We build robot cells that stack filled bags on pallets for feed, salt and cement packers. We need a pneumatic fork gripper that hangs under the robot's wrist, takes one bag at a time off a roller conveyor and lays it on the pallet.

1. Forty a year, at a works cost below 7,000 euros each. The maker is a general machining and welding shop. There is no money for patterns or dies, and one fitter assembles each tool.
2. Bags up to 50 kg, 250 to 450 mm wide, up to 750 long and 120 to 220 high. One operator with hand tools changes the width within five minutes. Height needs no setting.
3. 600 bags an hour. Gripping and letting go may take 1.2 s each.
4. The robot loads the bag with up to 2 g downward, gravity included, and 0.5 g sideways. The bag must not shift.
5. Robot flange: ISO 9409-1-160-6-M10. The wrist takes 120 kg in all, so the tool may weigh 70 kg.
6. The conveyor's rollers lie across the bag at 90 mm pitch, with gaps of at least 16 mm. The gaps are open at the sides and free to 60 mm below the roller tops.
7. Open, and set for the widest bag, the tool may be 1,100 mm across. From flange to the lowest point of any movement it may measure 620 mm.
8. Supply: air at 6 bar in a 10 mm hose, and 24 V DC with signals on a 19-pole M23 plug, at most 8 W. Hose and cable come from outside and can tug with 100 N.
9. If air or power fails, the bag stays in the grip. The robot must know whether the forks are open or shut, whether a bag is held and whether air is present.
10. Dusty halls. Wearing parts should be catalogue items where possible.

# The design

**Getting under the bag**

The bag weighs 490 N at rest and 980 N at 2 g. Sideways, 0.5 g makes 245 N. The forks must come up through 16 mm gaps, so their pitch is the rollers' 90 mm and their thickness is well under 16.

A fork that slides in from one side has to withdraw by the bag's width. That is 900 mm for a 450 bag, which leaves 200 for carriage and drive, and it drags the bag as it leaves. I choose two rakes that swing in from both sides, each with eight L-shaped fingers. The outer fingers are 630 apart, so a 750 bag hangs over by 54 at each end.

A finger is 12 square, which leaves 2 mm each side in the gap. The case I size for is one finger's tip running level into something hard with the rake almost shut, where the cylinder gives 208 N m: 208 N m / 0.282 m = 738 N, acting 82 mm below the lower screw. Across the M5 hole there, (12 − 5) × 12² / 6 = 168 mm³, so 360 MPa. Cold-drawn stainless bar has 400 MPa proof stress. A 10 mm finger would see about 730. Caught alone with the rake half open, even the 12 mm finger sees some 590 and bends; two screws hold it, so it is quickly changed. The fingers are bent once, the tip is milled down to 4 mm to slip under the bag, and the holes are tapped in a jig.

One fixed width won't do. With the uprights 470 apart for a 450 bag, the tips are 194 apart, and a 250 bag would rest on 28 mm a side. So each rake hangs on a carriage that slides 120 mm, which puts the uprights 314 to 554 apart. A powered spindle would be convenient, but the width changes only with the product, and drives and their signals eat into the 7,000 euros. The carriages are pushed by hand on size 20 profile rails. Two M8 screws lock each one through slotted angles. At 23 N m they clamp with about 14 kN each, so friction holds over 4 kN. A bag jammed between the uprights pushes with about 225 N m / 0.15 m = 1,500 N.

**Swinging the rakes**

One cylinder for both rakes would need a linkage that follows the width setting, so each rake gets its own. Outboard, the cylinder's rear end would lie 255 + 354 = 609 from the middle, or 1,218 across, and the limit is 1,100. It goes inboard. There it reaches past the middle, so the two can't share an end of the tool. The left half is therefore the right half turned by 180 degrees, and both use the same pieces.

The cylinder has 63 bore and 100 stroke, and drives a 120 mm crank through 49 degrees. At 6 bar it pushes 1,870 N and pulls 1,680. The lever is 104 mm at full opening, 111 shut and 120 at most, so the rake gets at least 195 N m closing, 175 opening and 208 when shut. The load at the finger tips, bag at 2 g plus 300 N from above, asks for 640 N × 0.116 m = 74 N m. The rest covers low line pressure and bags that bulge against the uprights.

The 25 mm shaft runs in two sealed pillow blocks. The crank stands 130 mm outside one of them: 1,870 × 130 / 1,534 = 158 MPa bending, with 73 MPa torsion, about 200 MPa combined in a jam. That suits hardened shafting, whose core yields above 300. Crank and arms are held by keyless taper bushes rated 400 N m, so timing can be set at any angle.

The arms are milled from 7075, 15 mm thick with 25 mm hubs. If one arm takes a whole level jam, at most 225 N m on what the upper notch and screw hole leave (1,024 mm³) gives 220 MPa.

Each opening ends on a shock absorber. A steel horn on the drive arm meets it 92 mm above the shaft and pushes it 8 mm. Nearly all the energy is the cylinder's pull: 175 N m over 5 degrees, about 16 J, or 10 kJ an hour. The catalogue unit takes 60 J and 50 kJ.

**Holding the bag down**

Forks alone don't stop a bag sliding endways. With a friction of 0.3, the toes give 147 N against 245. A rubber-faced pad pressed down with 300 N adds up to 240 N by its own friction and 90 at the toes. Its cylinder has 125 stroke, so the room under the pad runs from 105 to 230 mm and height needs no setting.

The junction box stands 65 mm above the frame, and the robot's arm passes over it as the wrist turns, so I set the flange higher, at 72. I use that height. The press cylinder rises 60 mm into a hollow adapter. Hung wholly under the top plate, it would push everything 70 mm lower, to 640, and the limit is 620. Cylinder, bridge and rod guide come out downward as one, with the tool still on the robot.

**A frame within 70 kg**

Two 100 × 50 × 4 tubes with end plates, a top plate and rail pads are welded from 6061. Tubes and pads weigh 7 kg. In steel of the same section they would weigh 20, and the tool would pass 70 kg. Two cross webs 100 deep stop the top plate from tilting and prying at its seams. The pads are faced and tapped after welding, so both rails lie in one plane.

At forty a year with no money for patterns, everything comes from stock: sawn tube and bar, laser-cut plate, milled arms and cranks, turned pins and guide. Cylinders, bearings, rails, valves and shock absorbers are bought.

**When the air fails**

Two-coil valves stay put without power. A pilot-operated check valve in each rake cylinder's rear port traps the closing pressure if the supply or a hose fails. A third, in the press cylinder's upper port, traps the pad's pressure. Its pilot hose comes up from the lower port through the top plate. Without this valve the toes alone would hold the bag endways, with 147 N against 245. The pad has to add 98 N. Each newton on it gives 330 / 300 = 1.1 N of friction, so 89 N of its 300 will do. The trapped air starts at 2.5 bar absolute and falls to that when its column grows by three quarters. Over a 220 high bag the column is 10 mm long, so the bag may settle by 7. If dust cuts the rubber's friction to 0.3, the pad must keep 163 N, and that leaves under 4. For service, a hand slide valve vents the rest, and bleed buttons let off each rake and the pad. Six 1 W coils and seven switches at 0.24 W draw 7.7 W.

Air and signals enter at a plate on the far tube. Valves sit on the right end, the junction box on the left. Hoses run along the frame's upper edge, with their spare length in loops past the last saddle.

**Putting it together**

Rails, blocks, stops and carriages go on first, then shafts in their pillow blocks, then arms. The finger bars line the arms up before their bushes are tightened. The crank's bush comes last, with the rod fully out and the drive arm square to the carriage plate. A slipped rake is reset the same way.

**Against the brief**

- Forty a year, no patterns or dies: met.
- Cost: not costed; the parts list must be priced before release. Hand-set width, stock sections, shared halves and catalogue units serve it.
- Bag sizes: met. The toes carry the bag 268 mm below the shafts, so the top of a 220 high one lies at 48, and the arm hubs reach down to 43. With finger legs 10 mm shorter, a square-shouldered bag would touch the hubs by up to 5 mm. The press boss is 38 high, so that the pad reaches as far down as the legs ask.
- Width change in five minutes: to be tested; four screws.
- Grip time: 0.6 s for the rakes and up to 0.37 s for the pad, 0.97 s together; letting go takes 0.6 s. To be tested. At 600 bags an hour that leaves the robot 4.4 of 6 s; its path must be worked out.
- 2 g and 0.5 g: fingers, arms and shafts are sized for a harder jam; the welded frame and the grip on real bags are to be tested.
- Flange: met, six M10 on 160 and a 100 pilot. Mass: 63 kg with every piece added up. Met, to be weighed.
- Conveyor: met in depth. The tips dip 39 mm below the bag, of 60 free. Whether bending errors, roller pitch and robot position fit into the 2 mm beside a finger is still to be added up.
- Size: met, 965 across and 570 high.
- Supply: met, 7.7 W of 8. The inlet plate sees about 25 MPa from the tug, of 240.
- Air or power failure: met for power. For air, the forks hold, and the pad keeps the 89 N it needs while the bag settles by no more than 7 mm, or the 163 N it needs with dust while the bag settles by under 4. How well the check valve keeps the pad's force over time, and the rubber's grip on dusty bags, are to be tested; until then the robot must stop gently when the air fails.
- Signals: met. A pad that reaches its lowest switch means no bag.
- Dust: bearings, rails and cylinders are sealed, but the linkage and the press's guide bushes are open. The guide needs a wiper, which the model lacks. To be tested. Wearing parts are catalogue items, except the fingers, the horns, the trunnion bushes and pins, the crank pins and the pad's rubber.

Other trade-offs: the rakes open outward, so beside a bag already laid the tool must let go above that bag's top. The fall is then up to 220 + 39 = 259 mm; whether the bags stand it is open, and the buyer must be asked. Something hard that catches one finger alone, with the rake half open, can bend that finger and its bar. To mend this, each closing line needs a regulator, not drawn yet: 3.5 bar would bring the finger to 344 MPa and leave 121 N m. The bar must be worked out. Timing rests on friction. The shock absorber has 5 mm of stroke in hand, or 3 degrees of timing error. The supply hose passes the right carriage by only about 4 mm at the widest setting, which I'll check on the first tool; if it rubs, it needs another tie.

design.py (build123d, millimetres) builds the pieces and their assembly, and ends with product, the parts list, where each made piece names the folder of its shop programs. Its other words: bodies: what moves as one, the first standing still; joins: how the copies of a body hold; joints: a tree, each at 0 in the pose drawn; stops: copies that meet at the end of a range; loops: pins that close a linkage; followers: pushed along until they touch; cables: drawn only; order: each copy with the way it comes from, and how far; show: about six seconds of the product at work; stands: false if it is held, hung or bolted down; mounted: what a wall, door or bench holds; part_of: the larger machine; carries: the load of its use; yearly: how many are made in a year; spec: the ratings, loads, sizes and flows of such a product; drives: what moves each axis; tools: tool points with their payload. Part 1 of 4:

FILE: design.py
"""Pneumatic fork gripper that palletizes bags of up to 50 kg, 250 to 450 wide, 750 long and 120 to 220 high."""
import math
from functools import cache

from build123d import *


# ---------------------------------------------------------------- main sizes (heights count from the shafts)
SHAFT_X = 210  # shafts from the middle, as set
WIDTH_IN, WIDTH_OUT = 75, 45  # a carriage's travel each way
POSED = 3.5
LEAD_IN = 0.5  # chamfer on bores, spigots and shaft ends
CLEAR = {3: 3.4, 4: 4.5, 5: 5.5, 6: 6.6, 8: 9, 10: 11, 12: 13.5}  # clearance holes, ISO 273 medium
PITCH = {3: 0.5, 4: 0.7, 5: 0.8, 6: 1, 8: 1.25, 10: 1.5, 12: 1.75}
TAP_DRILL = {3: 2.5, 4: 3.3, 5: 4.2, 6: 5, 8: 6.8, 10: 8.5, 12: 10.2}
CAP_HEAD = {3: (5.5, 2.5), 4: (7, 3), 5: (8.5, 4), 6: (10, 5), 8: (13, 6), 10: (16, 8), 12: (18, 10)}  # head, key
FINE = 1.5  # pitch of the fine threads
G18, G14 = (9.73, 0.907), (13.16, 1.337)  # pipe threads: diameter, pitch

# pillow block UCP205
PILLOW_H, PILLOW_L, PILLOW_W, PILLOW_FOOT, PILLOW_BOLTS = 36.5, 140, 38, 15, 105
PILLOW_HUB, PILLOW_BODY, PILLOW_SEAT, PILLOW_OUTER = 34.5, 23, 52, 17
PILLOW_RIM, PILLOW_LONG, PILLOW_SHORT, PILLOW_GRUB = 33.7, 19.8, 14.3, 14.8
PILLOW_Y = 208
GRUB_TURNS, NIPPLE_TURN, NIPPLE_SEAT = (-30, -150), 125, 33.5

# profile rail and runner block, size 20
RAIL_L, RAIL_W, RAIL_H, RAIL_WAIST, RAIL_PITCH, RAIL_SINK = 752, 20, 17.5, 14.6, 60, 8.5
RAIL_Y = 155
RAIL_HOLES = [RAIL_PITCH * k for k in range(-6, 7)]
BLOCK_H, BLOCK_W, BLOCK_L, BLOCK_STEEL, BLOCK_GAP, BLOCK_TAP = 30, 44, 77.5, 50.5, 4.6, 6
BLOCK_HOLES = [(x, y) for x in (-18, 18) for y in (-16, 16)]
BLOCK_SPOTS = [(x, y) for y in (-RAIL_Y, RAIL_Y) for x in (-55, 55)]

# carriage, about its shaft
PLATE_T, PLATE_X, PLATE_Y = 12, 103, 228
PLATE_TOP = PILLOW_H + PLATE_T
PLATE_OUTLINE = [(PLATE_X, -PLATE_Y + 6), (PLATE_X, PLATE_Y - 6), (PLATE_X - 6, PLATE_Y), (-PLATE_X + 15, PLATE_Y), (-PLATE_X, PLATE_Y - 15), (-PLATE_X, -PLATE_Y),
                 (-140, -293), (-212, -293), (-212, -383), (-118, -383), (-110, -378), (-34, -PLATE_Y), (PLATE_X - 6, -PLATE_Y)]
PLATE_BLOCK_HOLES = [(x + u, y + v) for x, y in BLOCK_SPOTS for u, v in BLOCK_HOLES]
PILLOW_HOLES = [(x, y) for y in (-PILLOW_Y, PILLOW_Y) for x in (-PILLOW_BOLTS / 2, PILLOW_BOLTS / 2)]
RIB_H, RIB_FILLET, RIB_SINK = 25, 10, 6.5
RIB_OUTLINE = [(-204, -353), (-131, -353), (-79, -263), (-79, -196), (-95, -196), (-95, -259), (-140, -337), (-204, -337)]
RIB_HOLES = [(-177, -345), (-123, -323), (-87, -245), (-87, -206)]
BORE_6 = 11  # counterbore of an M6 head
POCKET_L, POCKET_W, POCKET_DEPTH, POCKET_R = 186, 176, 8, 12  # lightens the plate from above

# welded frame
FRAME_X = 382
TUBE_W, TUBE_H, TUBE_WALL, TUBE_R, TUBE_VENT = 50, 100, 4, 4, 4
PAD_T, END_T, END_R = 12, 8, 4
PAD_Z = PLATE_TOP + BLOCK_H
TUBE_Z = PAD_Z + PAD_T
FRAME_TOP = TUBE_Z + TUBE_H
FRAME_Y, INNER_Y = RAIL_Y + TUBE_W / 2, RAIL_Y - TUBE_W / 2
TUBE_L = 2 * (FRAME_X - END_T)
TOP_L, TOP_T = 210, 10
WEB_T, WEB_H, WEB_WINDOW, WEB_WINDOW_Y = 10, 100, 40, 70  # two cross webs take the top plate's tilt into the tubes: 11 MPa at most in a seam for 1 g sideways
WEB_X, WEB_LOW = (TOP_L - WEB_T) / 2, FRAME_TOP - TOP_T - WEB_H
SHELF_L, SHELF_W, SHELF_T = 100, 120, 6  # welded from below, so that the box lies flat
FRAME_GLAND = (-300, 150)  # x and height
FRAME_GLAND_D, FRAME_PASS_D = 32, 20
TUBE_HOLE = (FRAME_GLAND[0], FRAME_GLAND[1] - TUBE_Z - TUBE_H / 2)
STOP_T, STOP_H, STOP_NOTCH, STOP_SCREWS = 13, 42, (21, 18.5), 18
STOP_X = RAIL_L / 2 - STOP_T / 2
STOP_SET = PAD_Z - PILLOW_H - PLATE_T / 2  # the set screw, below the pad

# width lock: two screws a carriage, at 23 N m, hold 4.8 kN by friction
LOCK_X, LOCK_Y = -10, 103  # the screw, from the shaft
LOCK_L, LOCK_W, LOCK_H, LOCK_T, LOCK_R, LOCK_SLOT, LOCK_HOLES = 148, 44, 44, 2, 2, 10, 55
LOCK_MID = SHAFT_X + LOCK_X + (WIDTH_OUT - WIDTH_IN) / 2
LOCK_SLOT_L = WIDTH_IN + WIDTH_OUT + 8  # the travel and the M8 screw
LOCK_UP = BLOCK_H + PAD_T / 2
LOCK_TAP, LOCK_RISE = 11, 7.5  # upright slots let the angle settle on its carriage

# adapter; its top face is ISO 9409-1-160-6-M10
FLANGE_D, FLANGE_T, FLANGE_PCD, PILOT_D, PILOT_H = 220, 10, 160, 100, 5
ADAPTER_H, NECK_D, NECK_BORE = 72, 110, 90
BASE_D, BASE_T, SPIGOT_D, SPIGOT_H = 190, 12, 100, 4
NECK_HOLE_D, NECK_HOLE_Z = 24, 42  # behind its plug lies the clamp screw of the press's upper switch
NECK_PORT_D = 17  # for the press's upper port
ACCESS_D = 18  # a flange screw and its key pass through bridge, top plate and base
FLANGE_DOWEL, BASE_DOWEL, DOWEL_PRESS, DOWEL_PLAY, PILOT_PLAY = 10, 8, 0.03, 0.2, 0.04


def polar(radius, degrees):
    return radius * math.cos(math.radians(degrees)), radius * math.sin(math.radians(degrees))


FLANGE_HOLES = [polar(FLANGE_PCD / 2, 60 * k) for k in range(6)]
BASE_HOLES = [polar(FLANGE_PCD / 2, 30 + 60 * k) for k in range(6)]
FLANGE_DOWEL_AT, BASE_DOWEL_AT = polar(FLANGE_PCD / 2, 90), polar(66, 45)

# rake, drawn with x outward and y up from its shaft
SHAFT_D, SHAFT_L, SHAFT_IDLE = 25, 660, 288
BUSH_D, BUSH_L, BUSH_PCD, BUSH_SCREWS = 50, 20, 37.5, 8  # keyless locking bush 25 x 50
BUSH_HOLES = [polar(BUSH_PCD / 2, 360 / BUSH_SCREWS * k) for k in range(BUSH_SCREWS)]
HUB_PILOT = SHAFT_D + 0.1  # each hub's floor centres it on the shaft, and stops the bush and the sleeve
ARM_Y, ARM_T, ARM_HUB, BOSS_D, BOSS_H = 265, 15, 43, 66, 5
ARM_IN, ARM_OUT, ARM_L, ARM_BACK_R, ARM_THROAT_R = 41, 80, 218, 68, 28
ARM_BACK = (ARM_OUT - ARM_BACK_R, ARM_HUB - ARM_BACK_R)  # centre of the rounded back
HUB_L = ARM_T + 2 * BOSS_H
SLEEVE_D, SLEEVE_BORE = 40, 25.2
SLEEVE_L = ARM_Y - HUB_L / 2 - PILLOW_Y - PILLOW_LONG
BAR_L, BAR_H, BAR_T, BAR_IN, BAR_DROPS, BAR_TAP = 662, 25, 20, 28, (100, 200), 14
BAR_OUT = BAR_IN + BAR_T
SEAT_PLAY, BAR_PLAY = 0.2, 0.5  # round a drawn finger, and round an extruded, painted bar
FINGER, FINGER_PITCH, FINGER_COUNT, FINGER_SEAT = 12, 90, 8, 6
FINGER_TOP, FINGER_LEG, FINGER_R, FINGER_BEND, FINGER_TOE, TIP_L, TIP_T = 77, 172, 25, 88, 120, 25, 4
FINGER_X = BAR_IN + FINGER_SEAT - FINGER / 2
FINGER_SPOTS = [FINGER_PITCH * (k - (FINGER_COUNT - 1) / 2) for k in range(FINGER_COUNT)]
HORN_ANGLE, HORN_TIP, HORN_FLANKS, HORN_STRAP, HORN_LOW, HORN_TAIL, HORN_FILLET = 43, 112, (13, 49), 10, 40, 42, 12
HORN_SCREWS, HORN_TAP = (-8, -29), 17
CRANK_R, CRANK_SET, CRANK_HUB, CRANK_TOP = 120, 21, 34, 20
CRANK_T, FORK_T, FORK_GAP, FORK_FROM, FORK_FLOOR, FORK_FILLET = 25, 45, 23.2, 62, 84, 6
PIN_D, PIN_PLAY, PIN_HEAD, PIN_HEAD_T, PIN_END = 18, 0.04, 24, 2.5, 3
CLIP_T, CLIP_GROOVE, CLIP_SLOT = 1.2, 17, 1.3  # circlip DIN 471 18 x 1.2
DRIVE_Y = 338
FINGER_KNEE = (-FINGER_R + polar(FINGER_R, -FINGER_BEND)[0], -FINGER_LEG + polar(FINGER_R, -FINGER_BEND)[1])
TOE_WAY = polar(1, -90 - FINGER_BEND)
FINGER_HOLES = [FINGER_TOP - drop for drop in BAR_DROPS]


def on_toe(along, up):
    """A point of the finger's toe, from its tip and its centre line."""
    run = FINGER_TOE + along
    return FINGER_KNEE[0] + run * TOE_WAY[0] + up * TOE_WAY[1], FINGER_KNEE[1] + run * TOE_WAY[1] - up * TOE_WAY[0]


TOE_TIP = Vector(FINGER_X, -FINGER_TOP) + on_toe(0, -FINGER / 2)
SHAFT_Z = -TOE_TIP.rotate(Axis.Z, POSED).Y  # the toes' tips lie on z = 0

# rake cylinder, about its trunnions
CYL_BORE, CYL_D, CYL_STROKE, CYL_FRONT, CYL_L, CYL_CAP, CYL_FLATS, CYL_HOLES = 63, 72, 100, 13, 190, 30, 70, 38
CYL_REAR = CYL_FRONT - CYL_L
CYL_PORTS, CYL_SEAT, CYL_TAP = (-8, CYL_REAR + 12), 4, 17
ROD_D, ROD_OUT, ROD_THREAD, ROD_THREAD_L, ROD_NUT = 20, 23, 18, 35, 11
EYE_D, EYE_W, EYE_BALL, EYE_BALL_W, EYE_L, EYE_TAP, EYE_AF = 42, 16.5, 31.75, 23, 71, 30, 27  # rod end M18 x 1.5
BAND_W, BAND_T, SWITCH_W, SWITCH_H, SWITCH_L, SWITCH_GROOVE, SWITCH_AHEAD, SWITCH_TURN = 9, 0.6, 9, 8.6, 26, 1.5, 7, -35
SWITCH_SPOTS = [CYL_FRONT - CYL_L / 2 + end * CYL_STROKE / 2 for end in (1, -1)]  # over the piston's middle, shut and open; their leads face each other
LEAD_TIE_AT, BARREL_TIE_AT = -69, -137
TRUNNION_X, TRUNNION_H = -177, 60
TRUNNION_Z = PLATE_TOP + TRUNNION_H
BRACKET_L, BRACKET_IN, BRACKET_T, BRACKET_R, BRACKET_H, BRACKET_TOP, BRACKET_CORNER = 70, 74, 6, 8, 81, 32, 6
BRACKET_HOLES = [(x, y) for x in (-23, 23) for y in (-22, 22)]
TRUNNION_D, TRUNNION_COLLAR, COLLAR_T, TRUNNION_GAP = 18, 30, 6, 0.5
TRUNNION_PLAY = 0.1  # half of it goes as the bush is pressed in
TRUNNION_L = BRACKET_IN / 2 + BRACKET_T + TRUNNION_GAP - (CYL_FLATS / 2 - CYL_SEAT)
LINER_D, LINER_PRESS, LINER_FLANGE, LINER_FLANGE_T = 22, 0.06, 28, 1.5


def pin_from_trunnion(opened):
    """Where the crank pin lies from the trunnions, along x and z, with the rake opened so many degrees."""
    up, out = polar(CRANK_R, CRANK_SET - opened)
    return out - TRUNNION_X, up - TRUNNION_Z


REACH_SHUT, REACH = math.hypot(*pin_from_trunnion(0)), math.hypot(*pin_from_trunnion(POSED))
CYL_TILT = math.degrees(math.atan2(*pin_from_trunnion(POSED)[::-1]))
ROD_SHOULDER = REACH_SHUT - CYL_FRONT - ROD_OUT - CYL_STROKE  # behind the crank pin
OPEN = max(k / 10 for k in range(900) if math.hypot(*pin_from_trunnion(k / 10)) > REACH_SHUT - CYL_STROKE)

# shock absorber: the horn pushes it 8 mm, within 2.5 degrees of square; with the cylinder's pull that is 16 J a stroke, 10 kJ/h at 600 bags
DAMPER_Z, DAMPER_TIP, DAMPER_STROKE, DAMPER_D, DAMPER_L, DAMPER_CAP, DAMPER_KNOB = 92, 17, 13, 20, 75, (14, 9), (13, 12)
DAMPER_FRONT = DAMPER_TIP - DAMPER_CAP[1] - DAMPER_STROKE - 1
POST_X, POST_W, POST_H, FOOT_T, FOOT_FILLET = (-60, -40), 42, 60, 10, 9
POST_ROOT = 5  # radius at the post's root, which bends at every opening
FOOT_EDGE = -ARM_Y - POST_W / 2
FOOT_OUTLINE = [(-98, FOOT_EDGE), (POST_X[1], FOOT_EDGE), (POST_X[1], -PLATE_Y), (21, -PLATE_Y), (21, -210), (-68, -210), (-98, -266)]
FOOT_HOLES = [(-89, -277), (-75, -277), (-5, -219), (12, -219)]

# top press: cylinder, bridge and guide come out downward as one, with the tool on the robot
PRESS_BORE, PRESS_STROKE, PRESS_W, PRESS_R, PRESS_HOLES, PRESS_TAP, PRESS_PORT = 50, 125, 65.5, 9, 46.5, 16, 8.2  # body to ISO 21287
PRESS_CAP, PRESS_PISTON, PRESS_OUT = (10, 20), 15, 3  # rear and front cap, piston, and the rod's shoulder before the guide
PRESS_L = sum(PRESS_CAP) + PRESS_PISTON + PRESS_STROKE
PRESS_TOP = WEB_LOW + PRESS_L
PRESS_PORTS = (PRESS_PORT, PRESS_L - PRESS_PORT)  # below its rear face
PRESS_SPOTS = [(x * PRESS_HOLES / 2, y * PRESS_HOLES / 2) for x in (-1, 1) for y in (-1, 1)]
PRESS_SLOTS, SLOT_DEPTH, SLOT_SWITCH_L = (-5, 5), 3, 22
PISTON_ENDS = [PRESS_CAP[0] + PRESS_PISTON / 2 + run for run in (0, PRESS_STROKE)]  # its middle below the rear face: the switches sit there
NECK_PORT_Z, EXTENSION_L = PRESS_TOP - PRESS_PORT - FRAME_TOP, 51
PRESS_CHECK = (17, 24)  # the check valve on the extension: its outlet axis's height and reach
PILOT_HOLE_D, PILOT_HOLE_Y = 8, PRESS_W / 2 + EXTENSION_L + PRESS_CHECK[0]  # its pilot hose comes up through the top plate
BRIDGE_W, BRIDGE_T, BRIDGE_BORE, BRIDGE_SCREWS, BRIDGE_TAP = 70, 10, 36, 22, 12
BRIDGE_HOLES = [(x, y) for x in (-WEB_X, WEB_X) for y in (-BRIDGE_SCREWS, BRIDGE_SCREWS)]
# the guide's two bushes take the bag's side load off the cylinder: 240 N on the pad makes 4 MPa in them, of 140 allowed
GUIDE_D, GUIDE_L, GUIDE_PILOT, GUIDE_FLANGE_D, GUIDE_FLANGE_T = 35, 50, 2, 82, 8
GUIDE_SEAT, GUIDE_BUSH_L, GUIDE_PLAY = 23, 20, 0.04  # wrapped bushes 20 x 23 x 20 in an H7 bore, on an f7 rod
GUIDE_Z = WEB_LOW + GUIDE_PILOT - GUIDE_L
GUIDE_NECK = GUIDE_L - GUIDE_PILOT - BRIDGE_T  # from its nose to the face that bears on the bridge
PRESS_SHOULDER = GUIDE_Z - PRESS_OUT - PRESS_STROKE
PRESS_HUB_D, PRESS_HUB_H, PRESS_FLANGE_D, PRESS_FLANGE_T, PRESS_PCD = 30, 38, 68, 8, 52
DISC_D, DISC_T, CUSHION_T = 140, 8, 10
DISC_Z = PRESS_SHOULDER - 1 - ROD_NUT - PRESS_HUB_H
DISC_HOLES = [polar(PRESS_PCD / 2, 45 + 90 * k) for k in range(4)]

# valve station on the right end plate, drawn with x along the frame's y and y up
VALVE_AT = (-68, 121)
MANIFOLD_W, MANIFOLD_H, MANIFOLD_T, VALVE_PLATE_T, STATION_PITCH = 66, 118, 34, 8, 17
MANIFOLD_HOLES = [(x, y) for x in (-11, 11) for y in (-51, 51)]
MANIFOLD_SINK, SINK_6 = 6.5, 13.5  # counterbore of its screws; countersink of an M6 head
VALVE_PLATE_HOLES = [(0, -12), (0, 36)]
VALVE_STATIONS, BLANK_STATIONS = [-STATION_PITCH * k for k in range(3)], [STATION_PITCH, 2 * STATION_PITCH]
STATION_HOLES = [(-20, 4), (20, -4)]
VALVE_W, VALVE_L, VALVE_H, COIL_L, PLUG_AT, PLUG_H, PLUG_NOSE, BLANK_T = 16, 80, 32, 32, 60, 30, 32, 4
OUTLETS = (9, 25)  # ports A and B in the manifold's side, out from the plate
PUSH_IN = {4: (8.5, 13), 6: (10.5, 15), 8: (13.5, 18)}  # tube: the collar across, and how deep the tube goes in
OUTLET_H, SILENCER_X, GAUGE_PORT = 11, 21, (30, MANIFOLD_T / 2)
AUX_AT, AUX_W, AUX_H, AUX_T = (169, 138), 58, 82, 6
AUX_HOLES = [(0, -11), (0, 11)]
AUX_BLOCKS, AUX_BLOCK, AUX_PORTS, AUX_NOSE = [(-12, 29), (-12, -29)], (28, 24, 14), (-6, 6), 8
AUX_SCREWS = [(2, 0), (10, 0)]

# inlet plate on the far tube's outer face: the robot's hose and plug come from outside
INLET_X, INLET_W, INLET_T, INLET_RISE, INLET_TOP, INLET_LOW, INLET_R, INLET_TAP = 150, 90, 6, 32, 52, 56, 5, 20  # heights from the frame's top
INLET_PORTS = [(-22, INLET_RISE), (22, INLET_RISE)]  # air union and signal socket
INLET_HOLES = [(x, y) for x in (-33, 33) for y in (-14, -44)]

# junction box
BOX_W, BOX_L, BOX_H, LID_H, BOX_WALL, BOX_POST = 120, 190, 55, 10, 3, 8
BOX_AT = (-FRAME_X + BOX_W / 2, -FRAME_Y + BOX_L / 2)
BOX_HOLES = [(x, y) for x in (-35, 35) for y in (-33, 63)]
LID_HOLES = [(x * (BOX_W / 2 - BOX_POST), y * (BOX_L / 2 - BOX_POST)) for x in (-1, 1) for y in (-1, 1)]
GLAND_Z = 32
GLANDS = {20: (25, 27, 10.5), 25: (30, 30, 16), FRAME_GLAND_D: (48, 30, 10.5)}  # thread: across flats, height, bore
SMALL_GLANDS = [((-11, -BOX_L / 2), (0, -1)), ((BOX_W / 2, 32), (1, 0)), ((-11, BOX_L / 2), (0, 1))]  # place, way out
LARGE_GLAND = ((BOX_W / 2, -28), (1, 0))
DIN_L, DIN_Z, DIN_HOLES, TERMINAL_COUNT, TERMINAL_PITCH, TERMINAL_W = 150, 10, 68, 20, 6, 28

# hoses and cables, by the corners of their runs
SUPPLY_D, HOSE_D, PRESS_HOSE_D, PILOT_HOSE_D, MAIN_CABLE_D, COIL_CABLE_D, SWITCH_CABLE_D, WIDEST_BEND = 10, 8, 6, 4, 10, 5, 3.5, 150
LOOM_Y, LOOM_Z, LOOM_TIE_D, LOOM_TIES = -192, 163, 17.8, (-36, 60, 156, 258, 350)
MOUNT, MOUNT_T, STRAP_T, STRAP_W, SPARE_MOUNT = 19, 1.2, 1.1, 3.6, (-363, 166)
HOSE_Z, HOSE_SPREAD, HOSE_TIE_D = 181, 5.3, 20.8
SADDLE_SPOTS, SADDLE_FOOT, TALL_SADDLE_AT, TALL_SADDLE_FOOT = (280, 238), 2, (350, 158), 17  # screwed to the tubes, behind the hoses
SADDLE_RISE = 4.2 + STRAP_T + HOSE_TIE_D / 2  # a hose tie's middle above its saddle's screw seat
HOSE_Y, FAR_HOSE_Z = -FRAME_Y - SADDLE_FOOT - SADDLE_RISE, FRAME_TOP + TALL_SADDLE_FOOT + SADDLE_RISE
HOSE_RUN = [(407, -10, 200), (407, -42, 202), (407, -105, 205), (407, -152, 207), (383, HOSE_Y, 201), (340, HOSE_Y, 187), (300, HOSE_Y, HOSE_Z), (220, HOSE_Y, HOSE_Z), (190, HOSE_Y, HOSE_Z)]
HOSE_COIL = [(100, HOSE_Y, 198), (93, -118, 226), (195, -119, 210), (197, -224, 197), (120, -228, 177)]  # the right cylinder's spare length
FAR_HOSE_RUN = [(401, 70, 214), (TALL_SADDLE_AT[0], 110, FAR_HOSE_Z), (TALL_SADDLE_AT[0], 175, FAR_HOSE_Z), (TALL_SADDLE_AT[0], 252, FAR_HOSE_Z), (350, 252, 140), (280, 215, 150)]
CLIP_SPOTS, CLIP_Y, CLIP_D = (-200, -60, 80, 190), 150, 10  # on the far tube
MAIN_CLIPS, MAIN_Y = (-50, 40), 112  # on the top plate
CLIP_RISE = MOUNT_T + CLIP_D / 2

ON = (Align.CENTER, Align.CENTER, Align.MIN)
UNDER = (Align.CENTER, Align.CENTER, Align.MAX)


# ---------------------------------------------------------------- helpers
def aim(at, way):
    """A place whose z axis points the given way."""
    return Plane(origin=at, z_dir=way).location


def turned(points):
    """A solid of revolution about z, from (radius, z) points."""
    with BuildPart() as solid:
        with BuildSketch(Plane.XZ):
            Polygon(*points, align=None)
        revolve(axis=Axis.Z)
    return solid.part


def hexagon(flats, low, high):
    """A chamfered hexagon about z."""
    r, corner = flats / 2, flats / math.sqrt(3) + 0.01
    drop = (corner - r) * math.tan(math.radians(30))
    with BuildPart() as solid:
        with BuildSketch(Plane.XY.offset(low)):
            RegularPolygon(r, 6, major_radius=False)
        extrude(amount=high - low)
        add(turned([(0, low), (r - 0.2, low), (corner, low + drop), (corner, high - drop), (r - 0.2, high), (0, high)]), mode=Mode.INTERSECT)
    return solid.part


def blind_tap(d, depth):
    """What a blind tapped hole takes away below z = 0: the thread, and the core drilled three pitches deeper."""
    core, end = TAP_DRILL[d] / 2, depth + 3 * PITCH[d]
    return turned([(0, 0), (d / 2, 0), (d / 2, -depth), (core, -depth), (core, -end), (0, -end - core * math.tan(math.radians(20)))])


def round_edges(part, d):
    return [e for e in part.edges().filter_by(GeomType.CIRCLE) if abs(2 * e.radius - d) < 0.01]


def corners(sketch, *spots):
    return [sketch.vertices().sort_by_distance((*spot, 0))[0] for spot in spots]


def beside(route, across, up):
    """The corners of one lead of a bundle, so far from the bundle's middle."""
    points = [Vector(point) for point in route]
    ways = [(b - a).normalized() for a, b in zip(points, points[1:])]
    side = ways[0].cross(Vector(0, 0, 1)).normalized()
    shift, shifted = side * across + side.cross(ways[0]) * up, []
    for point, before, after in zip(points, ways[:1] + ways, ways + ways[-1:]):
        shift -= before * (shift.dot(before + after) / before.dot(before + after))
        shifted.append(point + shift)
    return shifted


def laid(route, body="frame"):
    """The ends of the straights of a route whose corners are rounded as widely as they have room for."""
    points = [Vector(point) + (0, 0, SHAFT_Z) for point in route]
    legs = [b - a for a, b in zip(points, points[1:])]
    turns = [0, *[math.tan(math.radians(a.get_angle(b)) / 2) + 1e-6 for a, b in zip(legs, legs[1:])], 0]
    room = [min(leg.length / (a + b + 1e-6), WIDEST_BEND) for leg, a, b in zip(legs, turns, turns[1:])]
    cuts = [0, *[turn * min(a, b) for turn, a, b in zip(turns[1:], room, room[1:])], 0]
    ends = [(start + leg.normalized() * end, leg.normalized()) for start, leg, first, last in zip(points, legs, cuts, cuts[1:]) for end in (first, leg.length - last)]
    kept = ends[:1] + [end for end, after in zip(ends[1:], ends[2:]) if min((after[0] - end[0]).length, (end[0] - points[0]).length) > 5] + ends[-1:]
    return [[body, [round(v, 2) for v in point], [round(v, 4) for v in heading]] for point, heading in kept]


def on_leg(route, k, share):
    """A place on one leg of a route, its z along the leg."""
    start, end = Vector(route[k]), Vector(route[k + 1])
    return aim(start + (end - start) * share, end - start)


# ---------------------------------------------------------------- frame
PAD_HOLES = [(x, 0) for x in RAIL_HOLES] + [(x, y) for x in (-STOP_X, STOP_X) for y in (-STOP_SCREWS, STOP_SCREWS)]
NEAR_TUBE_TAPS = [(x, -TUBE_W / 2, HOSE_Z - TUBE_Z - TUBE_H / 2) for x in SADDLE_SPOTS]
FAR_TUBE_TAPS = [(INLET_X - x, TUBE_W / 2, TUBE_H / 2 + y) for x, y in INLET_HOLES]
FAR_SADDLE_TAP = (TALL_SADDLE_AT[0], TALL_SADDLE_AT[1] - RAIL_Y, TUBE_H / 2)


def frame_tube():
    with BuildPart() as tube:
        with BuildSketch(Plane.YZ):
            RectangleRounded(TUBE_W, TUBE_H, TUBE_R)
            Rectangle(TUBE_W - 2 * TUBE_WALL, TUBE_H - 2 * TUBE_WALL, mode=Mode.SUBTRACT)
        extrude(amount=TUBE_L / 2, both=True)
        with Locations(*[aim((x, y, -TUBE_H / 2), (0, 0, -1)) for x, y in PAD_HOLES]):
            Hole(5 / 2, TUBE_WALL + 1)  # the rail pad's threads run on through this wall
    return tube.part


def make_far_tube():
    with BuildPart() as tube:
        add(frame_tube())
        with Locations(aim((0, -TUBE_W / 2, 0), (0, -1, 0))):
            Hole(TUBE_VENT / 2, TUBE_WALL + 1)  # vents the tube for welding
        with Locations(*[aim(mouth, (0, 1, 0)) for mouth in FAR_TUBE_TAPS]):
            Hole(5 / 2, TUBE_WALL + 1)  # tapped M5
        with Locations(FAR_SADDLE_TAP):
            Hole(4 / 2, TUBE_WALL + 1)  # tapped M4
    return tube.part


def make_near_tube():
    x, z = TUBE_HOLE
    with BuildPart() as tube:
        add(frame_tube())
        with Locations(aim((x, -TUBE_W / 2, z), (0, -1, 0))):
            Hole(FRAME_GLAND_D / 2, TUBE_WALL + 1)  # tapped M32 x 1.5
            Hole(FRAME_PASS_D / 2, TUBE_W)  # the press switches' cables go on through the inner wall
        with Locations(*[aim(mouth, (0, -1, 0)) for mouth in NEAR_TUBE_TAPS]):
            Hole(4 / 2, TUBE_WALL + 1)  # tapped M4
    return tube.part


def make_cross_web():
    """Its lower edge, which carries the press bridge, is y = 0."""
    with BuildPart() as web:
        Box(2 * INNER_Y, WEB_H, WEB_T, align=(Align.CENTER, Align.MIN, Align.CENTER))
        with Locations((-WEB_WINDOW_Y, WEB_H / 2), (WEB_WINDOW_Y, WEB_H / 2)):
            Hole(WEB_WINDOW / 2)  # for the press's hose and cables
        chamfer(round_edges(web, WEB_WINDOW), 2 * LEAD_IN)
        with Locations(*[aim((x, 0, 0), (0, -1, 0)) for x in (-BRIDGE_SCREWS, BRIDGE_SCREWS)]):
            add(blind_tap(5, BRIDGE_TAP), mode=Mode.SUBTRACT)
    return web.part


def end_plate():
    with BuildPart() as plate:
        Box(2 * FRAME_Y, TUBE_H, END_T, align=UNDER)
        fillet(plate.edges().filter_by(Axis.Y).group_by(Axis.Z)[-1], END_R)
    return plate.part


def make_box_end_plate():
    return end_plate()


END_PLATE_HOLES = [(at[0] + x, at[1] + y - TUBE_Z - TUBE_H / 2) for at, spots in ((VALVE_AT, VALVE_PLATE_HOLES), (AUX_AT, AUX_HOLES)) for x, y in spots]


def make_valve_end_plate():
    with BuildPart() as plate:
        add(end_plate())
        with Locations(*END_PLATE_HOLES):
            Hole(6 / 2)  # tapped M6
    return plate.part


PAD_EDGE_HOLES = [side * LOCK_MID + x for side in (-1, 1) for x in (-LOCK_HOLES, LOCK_HOLES)]


def make_rail_pad():
    with BuildPart() as pad:
        Box(2 * FRAME_X, TUBE_W, PAD_T, align=ON)
        with Locations(*PAD_HOLES):
            Hole(5 / 2)  # tapped M5
        with Locations(*[aim((x, TUBE_W / 2, PAD_T / 2), (0, 1, 0)) for x in PAD_EDGE_HOLES]):
            add(blind_tap(5, LOCK_TAP), mode=Mode.SUBTRACT)
    return pad.part


def make_top_plate():
    with BuildPart() as plate:
        Box(TOP_L, 2 * INNER_Y, TOP_T, align=UNDER)
        Hole(SPIGOT_D / 2)
        chamfer(plate.edges().filter_by(GeomType.CIRCLE).sort_by(Axis.Z)[-1], LEAD_IN)
        with Locations(*BASE_HOLES):
            Hole(CLEAR[10] / 2)
        with Locations(*FLANGE_HOLES):
            Hole(ACCESS_D / 2)
        with Locations(BASE_DOWEL_AT):
            Hole((BASE_DOWEL + DOWEL_PLAY) / 2)
        with Locations((0, PILOT_HOLE_Y)):
            Hole(PILOT_HOLE_D / 2)
        chamfer(round_edges(plate, PILOT_HOLE_D), LEAD_IN)
    return plate.part


SHELF_AT = (-TUBE_L / 2 + SHELF_L / 2, -INNER_Y + SHELF_W / 2)
SHELF_HOLES = [(BOX_AT[0] + x - SHELF_AT[0], BOX_AT[1] + y - SHELF_AT[1]) for x, y in BOX_HOLES]


def make_box_shelf():
    with BuildPart() as shelf:
        Box(SHELF_L, SHELF_W, SHELF_T, align=UNDER)
        with Locations(*SHELF_HOLES):
            Hole(4 / 2)  # tapped M4
    return shelf.part


NECK_HOLES = [(NECK_HOLE_D, NECK_HOLE_Z, -1), (NECK_PORT_D, NECK_PORT_Z, 1)]  # diameter, height, side


def make_adapter():
    c, top, under = LEAD_IN, ADAPTER_H + PILOT_H, ADAPTER_H - FLANGE_T
    spigot, pilot = (SPIGOT_D - PILOT_PLAY) / 2, (PILOT_D - PILOT_PLAY) / 2
    with BuildPart() as adapter:
        add(turned([(NECK_BORE / 2, c - SPIGOT_H), (NECK_BORE / 2 + c, -SPIGOT_H), (spigot - c, -SPIGOT_H), (spigot, c - SPIGOT_H), (spigot, 0),
                    (BASE_D / 2 - c, 0), (BASE_D / 2, c), (BASE_D / 2, BASE_T), (NECK_D / 2, BASE_T), (NECK_D / 2, under),
                    (FLANGE_D / 2, under), (FLANGE_D / 2, ADAPTER_H - c), (FLANGE_D / 2 - c, ADAPTER_H), (pilot, ADAPTER_H), (pilot, top - c), (pilot - c, top),
                    (NECK_BORE / 2, top)]))
        with BuildSketch(Plane.XY.offset(under)):
            with Locations(*FLANGE_HOLES):
                Circle(CLEAR[10] / 2)
            with Locations(FLANGE_DOWEL_AT):
                Circle((FLANGE_DOWEL - DOWEL_PRESS) / 2)
        extrude(amount=FLANGE_T, mode=Mode.SUBTRACT)
        with BuildSketch():
            with Locations(*FLANGE_HOLES):
                Circle(ACCESS_D / 2)
            with Locations(*BASE_HOLES):
                Circle(CLEAR[10] / 2)
            with Locations(BASE_DOWEL_AT):
                Circle((BASE_DOWEL - DOWEL_PRESS) / 2)
        extrude(amount=BASE_T, mode=Mode.SUBTRACT)
        for d, z, side in NECK_HOLES:
            with Locations(aim((0, side * NECK_D / 2, z), (0, side, 0))):
                Hole(d / 2, NECK_D / 2)
    return adapter.part


def inlet_outline():
    with BuildSketch() as outline:
        with Locations((0, (INLET_TOP - INLET_LOW) / 2)):
            RectangleRounded(INLET_W, INLET_TOP + INLET_LOW, INLET_R)
    return outline.sketch


def make_inlet_plate():
    with BuildPart() as plate:
        extrude(inlet_outline(), amount=INLET_T)
        with Locations(*INLET_PORTS):
            Hole(INLET_TAP / 2)  # tapped M20 x 1.5
        with Locations(*INLET_HOLES):
            Hole(CLEAR[5] / 2)
    return plate.part


def make_end_stop():
    """Bridges a rail's end: x across the rail, y down from the pad."""
    with BuildPart() as stop:
        with BuildSketch():
            Rectangle(TUBE_W, STOP_H, align=(Align.CENTER, Align.MIN))
            Rectangle(*STOP_NOTCH, align=(Align.CENTER, Align.MIN), mode=Mode.SUBTRACT)
            with Locations((0, STOP_SET)):
                Circle(6 / 2, mode=Mode.SUBTRACT)  # tapped M6
        extrude(amount=STOP_T / 2, both=True)
        with Locations(*[aim((x, STOP_H, 0), (0, 1, 0)) for x in (-STOP_SCREWS, STOP_SCREWS)]):
            Hole(CLEAR[5] / 2)
    return stop.part


def make_lock_angle():
    """The slotted leg lies on the carriage; the upright leg's outer face is y = 0."""
    with BuildPart() as angle:
        with BuildSketch(Plane.YZ) as section:
            Polygon((0, 0), (LOCK_W, 0), (LOCK_W, LOCK_T), (LOCK_T, LOCK_T), (LOCK_T, LOCK_H), (0, LOCK_H), align=None)
            fillet(corners(section, (0, 0)), LOCK_R + LOCK_T)
            fillet(corners(section, (LOCK_T, LOCK_T)), LOCK_R)
        extrude(amount=LOCK_L / 2, both=True)
        with BuildSketch():
            with Locations((0, INNER_Y - LOCK_Y)):
                SlotOverall(LOCK_SLOT_L, LOCK_SLOT)
        extrude(amount=LOCK_T, mode=Mode.SUBTRACT)
        with BuildSketch(Plane.XZ):
            with Locations((-LOCK_HOLES, LOCK_UP), (LOCK_HOLES, LOCK_UP)):
                SlotOverall(LOCK_RISE, CLEAR[5], rotation=90)
        extrude(amount=-LOCK_T, mode=Mode.SUBTRACT)
    return angle.part


# ---------------------------------------------------------------- carriage
PLATE_BRACKET_HOLES = [(TRUNNION_X + x, y - DRIVE_Y) for x, y in BRACKET_HOLES]
PLATE_LOCK_HOLES = [(LOCK_X, -LOCK_Y), (LOCK_X, LOCK_Y)]
PLATE_TAPS = {6: RIB_HOLES + FOOT_HOLES, 8: PLATE_BRACKET_HOLES + PLATE_LOCK_HOLES, 10: PILLOW_HOLES}


def make_carriage_plate():
    with BuildPart() as plate:
        with BuildSketch():
            Polygon(*PLATE_OUTLINE, align=None)
        extrude(amount=PLATE_T)
        with BuildSketch(Plane.XY.offset(PLATE_T)):
            RectangleRounded(POCKET_L, POCKET_W, POCKET_R)
        extrude(amount=-POCKET_DEPTH, mode=Mode.SUBTRACT)
        with Locations(*PLATE_BLOCK_HOLES):
            Hole(CLEAR[5] / 2)
        for d, spots in PLATE_TAPS.items():
            with Locations(*spots):
                Hole(d / 2)
    return plate.part


def rib_outline():
    with BuildSketch() as outline:
        Polygon(*RIB_OUTLINE, align=None)
        fillet(corners(outline, *RIB_OUTLINE[5:7]), RIB_FILLET)
    return outline.sketch


def make_outrigger_rib():
    with BuildPart() as rib:
        extrude(rib_outline(), amount=RIB_H)
        with Locations(*[aim((x, y, 0), (0, 0, -1)) for x, y in RIB_HOLES]):
            CounterBoreHole(CLEAR[6] / 2, BORE_6 / 2, RIB_SINK)
    return rib.part


def make_trunnion_bracket():
    out, bend = BRACKET_IN / 2 + BRACKET_T, BRACKET_R + BRACKET_T
    with BuildPart() as bracket:
        with BuildSketch(Plane.YZ) as section:
            Rectangle(2 * out, BRACKET_H, align=(Align.CENTER, Align.MIN))
            with Locations((0, BRACKET_T)):
                Rectangle(BRACKET_IN, BRACKET_H, align=(Align.CENTER, Align.MIN), mode=Mode.SUBTRACT)
            fillet(corners(section, (-out, 0), (out, 0)), bend)
            fillet(corners(section, (-BRACKET_IN / 2, BRACKET_T), (BRACKET_IN / 2, BRACKET_T)), BRACKET_R)
        extrude(amount=BRACKET_L / 2, both=True)
        with BuildSketch(Plane.XZ) as cheek:
            Polygon((-BRACKET_L / 2, 0), (BRACKET_L / 2, 0), (BRACKET_L / 2, bend), (BRACKET_TOP / 2, BRACKET_H), (-BRACKET_TOP / 2, BRACKET_H), (-BRACKET_L / 2, bend), align=None)
            fillet(cheek.vertices().group_by(Axis.Y)[-1], BRACKET_CORNER)
            with Locations((0, TRUNNION_H)):
                Circle(LINER_D / 2, mode=Mode.SUBTRACT)
        extrude(amount=out, both=True, mode=Mode.INTERSECT)
        with Locations(*[(x, y, BRACKET_T + 1) for x, y in BRACKET_HOLES]):
            Hole(CLEAR[8] / 2, BRACKET_T + 1)
    return bracket.part


def make_trunnion_bush():
    r, bore, c = (LINER_D + LINER_PRESS) / 2, TRUNNION_D / 2, LEAD_IN
    return turned([(bore, c - BRACKET_T), (bore + c, -BRACKET_T), (r - c, -BRACKET_T), (r, c - BRACKET_T), (r, 0), (LINER_FLANGE / 2, 0), (LINER_FLANGE / 2, LINER_FLANGE_T), (bore, LINER_FLANGE_T)])


def make_trunnion_pin():
    r, c, collar = (TRUNNION_D - TRUNNION_PLAY) / 2, LEAD_IN, TRUNNION_COLLAR / 2
    return turned([(CLEAR[12] / 2, -TRUNNION_L), (r - c, -TRUNNION_L), (r, c - TRUNNION_L), (r, 0), (collar, 0), (collar, COLLAR_T - c), (collar - c, COLLAR_T), (CLEAR[12] / 2, COLLAR_T)])


def foot_outline():
    with BuildSketch() as outline:
        Polygon(*FOOT_OUTLINE, align=None)
        fillet(corners(outline, FOOT_OUTLINE[2]), FOOT_FILLET)
    return outline.sketch


def post_outline():
    with BuildSketch() as outline:
        with Locations((sum(POST_X) / 2, -ARM_Y)):
            Rectangle(POST_X[1] - POST_X[0], POST_W)
        fillet(corners(outline, (POST_X[0], FOOT_EDGE + POST_W)), POST_ROOT)
    return outline.sketch


def make_damper_bracket():
    with BuildPart() as bracket:
        extrude(foot_outline(), amount=FOOT_T)
        extrude(post_outline(), amount=POST_H)
        shoulder = bracket.faces().filter_by(Plane.XY).sort_by(Axis.Z)[1]
        fillet([edge for edge in shoulder.edges() if edge.is_interior], POST_ROOT)
        with Locations(*FOOT_HOLES):
            Hole(CLEAR[6] / 2)
        with Locations(aim((POST_X[1], -ARM_Y, DAMPER_Z - PLATE_TOP), (1, 0, 0))):
            Hole(DAMPER_D / 2)  # tapped M20 x 1.5
    return bracket.part


# ---------------------------------------------------------------- rake
def make_shaft():
    with BuildPart() as shaft:
        Cylinder(SHAFT_D / 2, SHAFT_L, align=ON)
        chamfer(shaft.edges().filter_by(GeomType.CIRCLE), 2 * LEAD_IN)
    return shaft.part


def make_spacer_sleeve():
    with BuildPart() as sleeve:
        Cylinder(SLEEVE_D / 2, SLEEVE_L, align=ON)
        Hole(SLEEVE_BORE / 2)
        chamfer(sleeve.edges().filter_by(GeomType.CIRCLE).group_by(Axis.Z)[-1], LEAD_IN)
    return sleeve.part


def hub_mouths(hub, length):
    return [e for d in (BUSH_D, HUB_PILOT) for e in round_edges(hub, d) if abs(e.center().Z) > length / 2 - 0.1]


def arm_outline():
    throat = (ARM_IN - ARM_THROAT_R, -ARM_HUB)
    with BuildSketch() as outline:
        with BuildLine():
            ThreePointArc((0, ARM_HUB), (-ARM_HUB, 0), (0, -ARM_HUB))
            Line((0, -ARM_HUB), throat)
            RadiusArc(throat, (ARM_IN, -ARM_HUB - ARM_THROAT_R), ARM_THROAT_R)
            Polyline((ARM_IN, -ARM_HUB - ARM_THROAT_R), (ARM_IN, -ARM_L), (ARM_OUT, -ARM_L), (ARM_OUT, ARM_BACK[1]))
            RadiusArc((ARM_OUT, ARM_BACK[1]), (ARM_BACK[0], ARM_HUB), -ARM_BACK_R)
            Line((ARM_BACK[0], ARM_HUB), (0, ARM_HUB))
        make_face()
    return outline.sketch


def plain_arm(side):
    """The locking bush goes in from that side of z."""
    with BuildPart() as arm:
        extrude(arm_outline(), amount=ARM_T / 2, both=True)
        Cylinder(BOSS_D / 2, HUB_L)
        with Locations(aim((0, 0, side * HUB_L / 2), (0, 0, side))):
            CounterBoreHole(HUB_PILOT / 2, BUSH_D / 2, BUSH_L)
        chamfer(hub_mouths(arm, HUB_L), LEAD_IN)
        for drop in BAR_DROPS:
            with Locations((BAR_OUT, -drop)):
                Box(BAR_T, BAR_H + BAR_PLAY, ARM_T, align=(Align.MAX, Align.CENTER, Align.CENTER), mode=Mode.SUBTRACT)
            with Locations(aim((ARM_OUT, -drop, 0), (1, 0, 0))):
                Hole(CLEAR[8] / 2, ARM_OUT - BAR_OUT)
    return arm.part


def make_idle_arm():
    return plain_arm(-1)


def make_drive_arm():
    with BuildPart() as arm:
        add(plain_arm(1))
        with Locations(*[aim((ARM_OUT, y, 0), (1, 0, 0)) for y in HORN_SCREWS]):
            add(blind_tap(6, HORN_TAP), mode=Mode.SUBTRACT)
    return arm.part


def horn_outline():
    def spot(along, aside):
        (x, y), (u, v) = polar(along, HORN_ANGLE), polar(aside, HORN_ANGLE - 90)
        return x + u, y + v

    slope, strap = math.tan(math.radians(HORN_ANGLE)), ARM_OUT + HORN_STRAP
    inner, outer = (spot(HORN_TIP, flank) for flank in HORN_FLANKS)
    back = ARM_BACK[1] + math.sqrt(ARM_BACK_R**2 - (HORN_TAIL - ARM_BACK[0]) ** 2)
    neck, shoulder = (inner[0] - (inner[1] - back - 3) / slope, back + 3), (strap, outer[1] - (outer[0] - strap) * slope)
    with BuildSketch() as outline:
        with BuildLine():
            Polyline((ARM_OUT, ARM_BACK[1]), (ARM_OUT, -HORN_LOW), (strap, -HORN_LOW), shoulder, outer, inner, neck, (HORN_TAIL, neck[1]), (HORN_TAIL, back))
            RadiusArc((HORN_TAIL, back), (ARM_OUT, ARM_BACK[1]), ARM_BACK_R)
        make_face()
        fillet(corners(outline, neck, shoulder), HORN_FILLET)
        fillet(corners(outline, inner, outer), 3)
    return outline.sketch


def make_horn():
    with BuildPart() as horn:
        extrude(horn_outline(), amount=ARM_T / 2, both=True)
        with Locations(*[aim((ARM_OUT + HORN_STRAP, y, 0), (1, 0, 0)) for y in HORN_SCREWS]):
            Hole(CLEAR[6] / 2, 2 * HORN_STRAP)
    return horn.part


def crank_outline():
    lean = math.degrees(math.asin((CRANK_HUB - CRANK_TOP) / CRANK_R))
    (a, b), (c, d) = polar(CRANK_HUB, lean), polar(CRANK_TOP, lean)
    with BuildSketch() as outline:
        with BuildLine():
            ThreePointArc((-a, b), (0, -CRANK_HUB), (a, b))
            Line((a, b), (c, CRANK_R + d))
            ThreePointArc((c, CRANK_R + d), (0, CRANK_R + CRANK_TOP), (-c, CRANK_R + d))
            Line((-c, CRANK_R + d), (-a, b))
        make_face()
    return outline.sketch


def make_crank():
    step, top = (FORK_T - CRANK_T) / 2, CRANK_R + CRANK_TOP
    with BuildPart() as crank:
        extrude(crank_outline(), amount=FORK_T / 2, both=True)
        with BuildSketch(Plane.YZ) as side:
            half = [(-CRANK_HUB, CRANK_T / 2), (FORK_FROM - step, CRANK_T / 2), (FORK_FROM, FORK_T / 2), (top + 1, FORK_T / 2), (top + 1, FORK_GAP / 2), (FORK_FLOOR, FORK_GAP / 2)]
            Polygon(*[(y, -z) for y, z in half], *half[::-1], align=None)
            fillet(corners(side, (FORK_FLOOR, -FORK_GAP / 2), (FORK_FLOOR, FORK_GAP / 2)), FORK_FILLET)
        extrude(amount=CRANK_HUB + 1, both=True, mode=Mode.INTERSECT)
        with Locations((0, 0, CRANK_T / 2)):
            CounterBoreHole(HUB_PILOT / 2, BUSH_D / 2, BUSH_L)
        with Locations((0, CRANK_R)):
            Hole(PIN_D / 2)
        chamfer(hub_mouths(crank, CRANK_T) + [e for e in round_edges(crank, PIN_D) if abs(e.center().Z) > FORK_GAP / 2 + 1], LEAD_IN)
    return crank.part


PIN_GRIP = FORK_T + 0.1  # from the head to the groove, in which the ring floats as much again


def make_crank_pin():
    r, c, end = (PIN_D - PIN_PLAY) / 2, LEAD_IN, -PIN_GRIP - CLIP_SLOT - PIN_END
    return turned([(0, end), (r - c, end), (r, end + c), (r, -PIN_GRIP - CLIP_SLOT), (CLIP_GROOVE / 2, -PIN_GRIP - CLIP_SLOT), (CLIP_GROOVE / 2, -PIN_GRIP), (r, -PIN_GRIP),
                   (r, 0), (PIN_HEAD / 2, 0), (PIN_HEAD / 2, PIN_HEAD_T - c), (PIN_HEAD / 2 - c, PIN_HEAD_T), (0, PIN_HEAD_T)])


def make_finger_bar():
    """The face with the fingers' seats is z = 0."""
    with BuildPart() as bar:
        Box(BAR_L, BAR_H, BAR_T, align=UNDER)
        with GridLocations(FINGER_PITCH, 1, FINGER_COUNT, 1):
            Box(FINGER + SEAT_PLAY, BAR_H, FINGER_SEAT, align=UNDER, mode=Mode.SUBTRACT)
            Hole(CLEAR[5] / 2)
        with Locations(*[aim((x, 0, -BAR_T), (0, 0, -1)) for x in (-ARM_Y, ARM_Y)]):
            add(blind_tap(8, BAR_TAP), mode=Mode.SUBTRACT)
    return bar.part

def make_finger():
    """The top of its centre line is the origin; the toe points to -x."""
    with BuildPart() as finger:
        with BuildLine() as path:
            Line((0, 0), (0, -FINGER_LEG))
            RadiusArc((0, -FINGER_LEG), FINGER_KNEE, FINGER_R)
            Line(FINGER_KNEE, on_toe(0, 0))
        with BuildSketch(Plane.XZ):
            Rectangle(FINGER, FINGER)
        sweep(path=path.wire())
        with BuildSketch():  # the tip is tapered to slip under the bag
            Polygon(on_toe(0, TIP_T - FINGER / 2), on_toe(-TIP_L, FINGER / 2), on_toe(-TIP_L, FINGER), on_toe(1, FINGER), on_toe(1, TIP_T - FINGER / 2), align=None)
        extrude(amount=FINGER, both=True, mode=Mode.SUBTRACT)
        with Locations(*[aim((FINGER / 2, y, 0), (1, 0, 0)) for y in FINGER_HOLES]):
            Hole(5 / 2, FINGER)  # tapped M5
    return finger.part


# ---------------------------------------------------------------- press, valve and regulator plates
BRIDGE_ACCESS = FLANGE_HOLES[::3]


def make_press_bridge():
    with BuildPart() as bridge:
        Box(TOP_L, BRIDGE_W, BRIDGE_T, align=UNDER)
        Hole(BRIDGE_BORE / 2)
        for d, spots in ((ACCESS_D, BRIDGE_ACCESS), (CLEAR[8], PRESS_SPOTS), (CLEAR[5], BRIDGE_HOLES)):
            with Locations(*spots):
                Hole(d / 2)
    return bridge.part


def make_rod_guide():
    """Its nose is z = 0; its upper end passes through the bridge and centres in the cylinder."""
    r, pilot, bore, flange, c, under = GUIDE_D / 2, (GUIDE_D - PILOT_PLAY) / 2, GUIDE_SEAT / 2, GUIDE_FLANGE_D / 2, LEAD_IN, GUIDE_NECK - GUIDE_FLANGE_T
    with BuildPart() as guide:
        add(turned([(bore, c), (bore + c, 0), (r - c, 0), (r, c), (r, under), (flange - c, under), (flange, under + c), (flange, GUIDE_NECK), (pilot, GUIDE_NECK),
                    (pilot, GUIDE_L - c), (pilot - c, GUIDE_L), (bore + c, GUIDE_L), (bore, GUIDE_L - c)]))
        with Locations(*PRESS_SPOTS):
            Hole(CLEAR[8] / 2)
    return guide.part


def make_press_boss():
    with BuildPart() as boss:
        Cylinder(PRESS_FLANGE_D / 2, PRESS_FLANGE_T, align=ON)
        Cylinder(PRESS_HUB_D / 2, PRESS_HUB_H, align=ON)
        chamfer(boss.edges().group_by(Axis.Z)[-1], LEAD_IN)
        Hole(ROD_THREAD / 2)  # tapped M18 x 1.5
        with Locations(*DISC_HOLES):
            Hole(CLEAR[5] / 2)
    return boss.part


def make_press_disc():
    with BuildPart() as disc:
        Cylinder(DISC_D / 2, DISC_T, align=UNDER)
        with Locations(*DISC_HOLES):
            Hole(5 / 2)  # tapped M5
    return disc.part


def make_press_cushion():
    with BuildPart() as cushion:
        Cylinder(DISC_D / 2, CUSHION_T, align=UNDER)
    return cushion.part


def make_valve_plate():
    with BuildPart() as plate:
        Box(MANIFOLD_W, MANIFOLD_H, VALVE_PLATE_T, align=ON)
        with Locations(*[(x, y, VALVE_PLATE_T) for x, y in VALVE_PLATE_HOLES]):
            CounterSinkHole(CLEAR[6] / 2, SINK_6 / 2, counter_sink_angle=90)
        with Locations(*MANIFOLD_HOLES):
            Hole(5 / 2)  # tapped M5
    return plate.part


AUX_TAPS = [(x + u, y + v) for x, y in AUX_BLOCKS for u, v in AUX_SCREWS]


def make_regulator_plate():
    with BuildPart() as plate:
        Box(AUX_W, AUX_H, AUX_T, align=ON)
        with Locations(*AUX_HOLES):
            Hole(CLEAR[6] / 2)
        with Locations(*AUX_TAPS):
            Hole(3 / 2)  # tapped M3
    return plate.part


# ---------------------------------------------------------------- standard parts
@cache
def make_cap_screw(d, length):
    (head, key), tip = CAP_HEAD[d], min(0.6, 0.12 * d)
    with BuildPart() as screw:
        add(turned([(0, -length), (d / 2 - tip, -length), (d / 2, tip - length), (d / 2, 0), (head / 2, 0), (head / 2, 0.9 * d), (head / 2 - 0.08 * d, d), (0, d)]))
        with BuildSketch(Plane.XY.offset(d)):
            RegularPolygon(key / 2, 6, major_radius=False)
        extrude(amount=-0.55 * d, mode=Mode.SUBTRACT)
    return screw.part


def make_valve_plate_screw():
    with BuildPart() as screw:
        add(turned([(0, -16), (2.4, -16), (3, -15.4), (3, -3.72), (6.72, 0), (0, 0)]))
        with BuildSketch():
            RegularPolygon(4 / 2, 6, major_radius=False)
        extrude(amount=-2.5, mode=Mode.SUBTRACT)
    return screw.part


@cache
def make_set_screw(length):
    with BuildPart() as screw:
        add(turned([(0, -length), (2.4, -length), (3, 0.6 - length), (3, 0), (0, 0)]))
        with BuildSketch():
            RegularPolygon(3 / 2, 6, major_radius=False)
        extrude(amount=-0.39 * length, mode=Mode.SUBTRACT)
    return screw.part


@cache
def make_washer(bore, outside, thickness):
    with BuildPart() as washer:
        Cylinder(outside / 2, thickness, align=ON)
        Hole(bore / 2)
    return washer.part


@cache
def make_spring_washer(bore, outside, thickness):
    with BuildPart() as washer:
        add(make_washer(bore, outside, thickness))
        Box(outside, 0.6, 3 * thickness, align=(Align.MIN, Align.CENTER, Align.CENTER), mode=Mode.SUBTRACT)
    return washer.part


@cache
def make_nut(d, flats, height):
    with BuildPart() as nut:
        add(hexagon(flats, 0, height))
        Hole(d / 2)
    return nut.part


def make_base_nut():
    with BuildPart() as nut:
        add(make_nut(10, 16, 8.4))
        add(turned([(5, 8.4), (7.5, 8.4), (7.5, 10.3), (6.4, 11.4), (5, 11.4)]))  # the collar with its nylon ring
    return nut.part


def make_dowel(d, length):
    c = d / 10
    return turned([(0, 0), (d / 2 - c, 0), (d / 2, c), (d / 2, length - c), (d / 2 - c, length), (0, length)])


def make_circlip():
    inner, lug, band, gap, wide = CLIP_GROOVE / 2, 3.9, 2.4, 3.6, 4
    across = gap / 2 + wide / 2
    with BuildPart() as ring:
        with BuildSketch():
            with Locations((0, 0.2 * band)):
                Circle(inner + 0.8 * band)
            with Locations((-across, -0.6 * inner), (across, -0.6 * inner)):
                Rectangle(wide, inner + lug, align=(Align.CENTER, Align.MAX))
            Circle(inner + lug, mode=Mode.INTERSECT)
            Circle(inner, mode=Mode.SUBTRACT)
            Rectangle(gap, inner + 2 * lug, align=(Align.CENTER, Align.MAX), mode=Mode.SUBTRACT)
            with Locations((-across, -9.7), (across, -9.7)):
                Circle(1, mode=Mode.SUBTRACT)  # for the pliers
        extrude(amount=CLIP_T)
    return ring.part


def rail_bar(length, play):
    w, n, h = RAIL_W / 2 + play, RAIL_WAIST / 2 + play, RAIL_H
    half = [(w, -play), (w, h * 0.45), (n, h * 0.58), (n, h * 0.68), (w, h * 0.8), (w, h * 0.95 + play), (w - h * 0.05, h + play)]
    with BuildPart() as bar:
        with BuildSketch(Plane.YZ):
            Polygon(*half, *[(-y, z) for y, z in half[::-1]], align=None)
        extrude(amount=length / 2, both=True)
    return bar.part


def make_rail():
    with BuildPart() as rail:
        add(rail_bar(RAIL_L, 0))
        with Locations(*[(x, 0, RAIL_H) for x in RAIL_HOLES]):
            CounterBoreHole(6 / 2, 9.5 / 2, RAIL_SINK)
    return rail.part


def make_runner_block():
    high = BLOCK_H - BLOCK_GAP
    with BuildPart() as block:
        with Locations((0, 0, BLOCK_GAP)):
            Box(BLOCK_STEEL, BLOCK_W, high, align=ON)
            Box(BLOCK_L, BLOCK_W - 1.5, high - 1.5, align=ON)  # end caps and seals
        with Locations(aim((BLOCK_L / 2, 0, BLOCK_H - 6), (1, 0, 0))):
            Cylinder(3, 5, align=ON)  # grease nipple
            Cylinder(2.2, 10, align=ON)
        add(rail_bar(BLOCK_L, 0.1), mode=Mode.SUBTRACT)
        with Locations(*[(x, y, BLOCK_H) for x, y in BLOCK_HOLES]):
            Hole(5 / 2, BLOCK_TAP)
    return block.part


NIPPLE = Rot(0, NIPPLE_TURN, 0) * Pos(0, 0, NIPPLE_SEAT)


def make_pillow_block():
    """The shaft lies along y through the origin, the foot above it."""
    with BuildPart() as housing:
        with BuildSketch(Plane.XY.offset(PILLOW_H)):
            RectangleRounded(PILLOW_L, PILLOW_W, 4)
        extrude(amount=-PILLOW_FOOT)
        fillet(housing.edges().group_by(Axis.Z)[0], 2)
        with BuildPart() as hub:
            with BuildSketch(Plane.XZ):
                with BuildLine():
                    ThreePointArc((-PILLOW_HUB, 0), (0, -PILLOW_HUB), (PILLOW_HUB, 0))
                    Polyline((PILLOW_HUB, 0), (PILLOW_HUB, PILLOW_H - 8), (-PILLOW_HUB, PILLOW_H - 8), (-PILLOW_HUB, 0))
                make_face()
            extrude(amount=PILLOW_BODY / 2, both=True)
            fillet([e for e in hub.edges() if abs(e.center().Y) > 1 and e.center().Z < PILLOW_H - 9], 3)
        with BuildSketch(Plane.XZ):  # webs
            Polygon((-PILLOW_HUB + 1, 0), (PILLOW_HUB - 1, 0), (PILLOW_HUB + 8, PILLOW_H - 8), (-PILLOW_HUB - 8, PILLOW_H - 8), align=None)
        extrude(amount=4, both=True)
        Sphere(PILLOW_SEAT / 2, rotation=(90, 0, 0), mode=Mode.SUBTRACT)
        with Locations(NIPPLE):
            Cylinder(5, 6, align=ON, mode=Mode.SUBTRACT)
            Hole(6 / 2, 6)
        with Locations((0, 0, PILLOW_H)):
            Box(58, PILLOW_W - 14, 4.5, align=UNDER, mode=Mode.SUBTRACT)
        with BuildSketch(Plane.XY.offset(PILLOW_H)):
            with Locations((-PILLOW_BOLTS / 2, 0), (PILLOW_BOLTS / 2, 0)):
                SlotOverall(18, 13)
        extrude(amount=-PILLOW_FOOT, mode=Mode.SUBTRACT)
    return housing.part


def make_grease_nipple():
    with BuildPart() as nipple:
        add(turned([(0, -5), (3, -5), (3, 0), (2, 0), (2, 6), (3.2, 7.5), (2, 10), (0, 10)]))
        add(hexagon(7, 0, 3.5))
    return nipple.part


def make_pillow_block_outer_ring():
    with BuildPart() as ring:
        Sphere(PILLOW_SEAT / 2)
        Cylinder(PILLOW_SEAT, PILLOW_OUTER, mode=Mode.INTERSECT)
        Hole(PILLOW_RIM / 2 + 0.05)
        with Locations((0, 0, -PILLOW_OUTER / 2), (0, 0, PILLOW_OUTER / 2)):
            Cylinder(22, 2.4, mode=Mode.SUBTRACT)  # the seals lie a little deep
    return ring.part
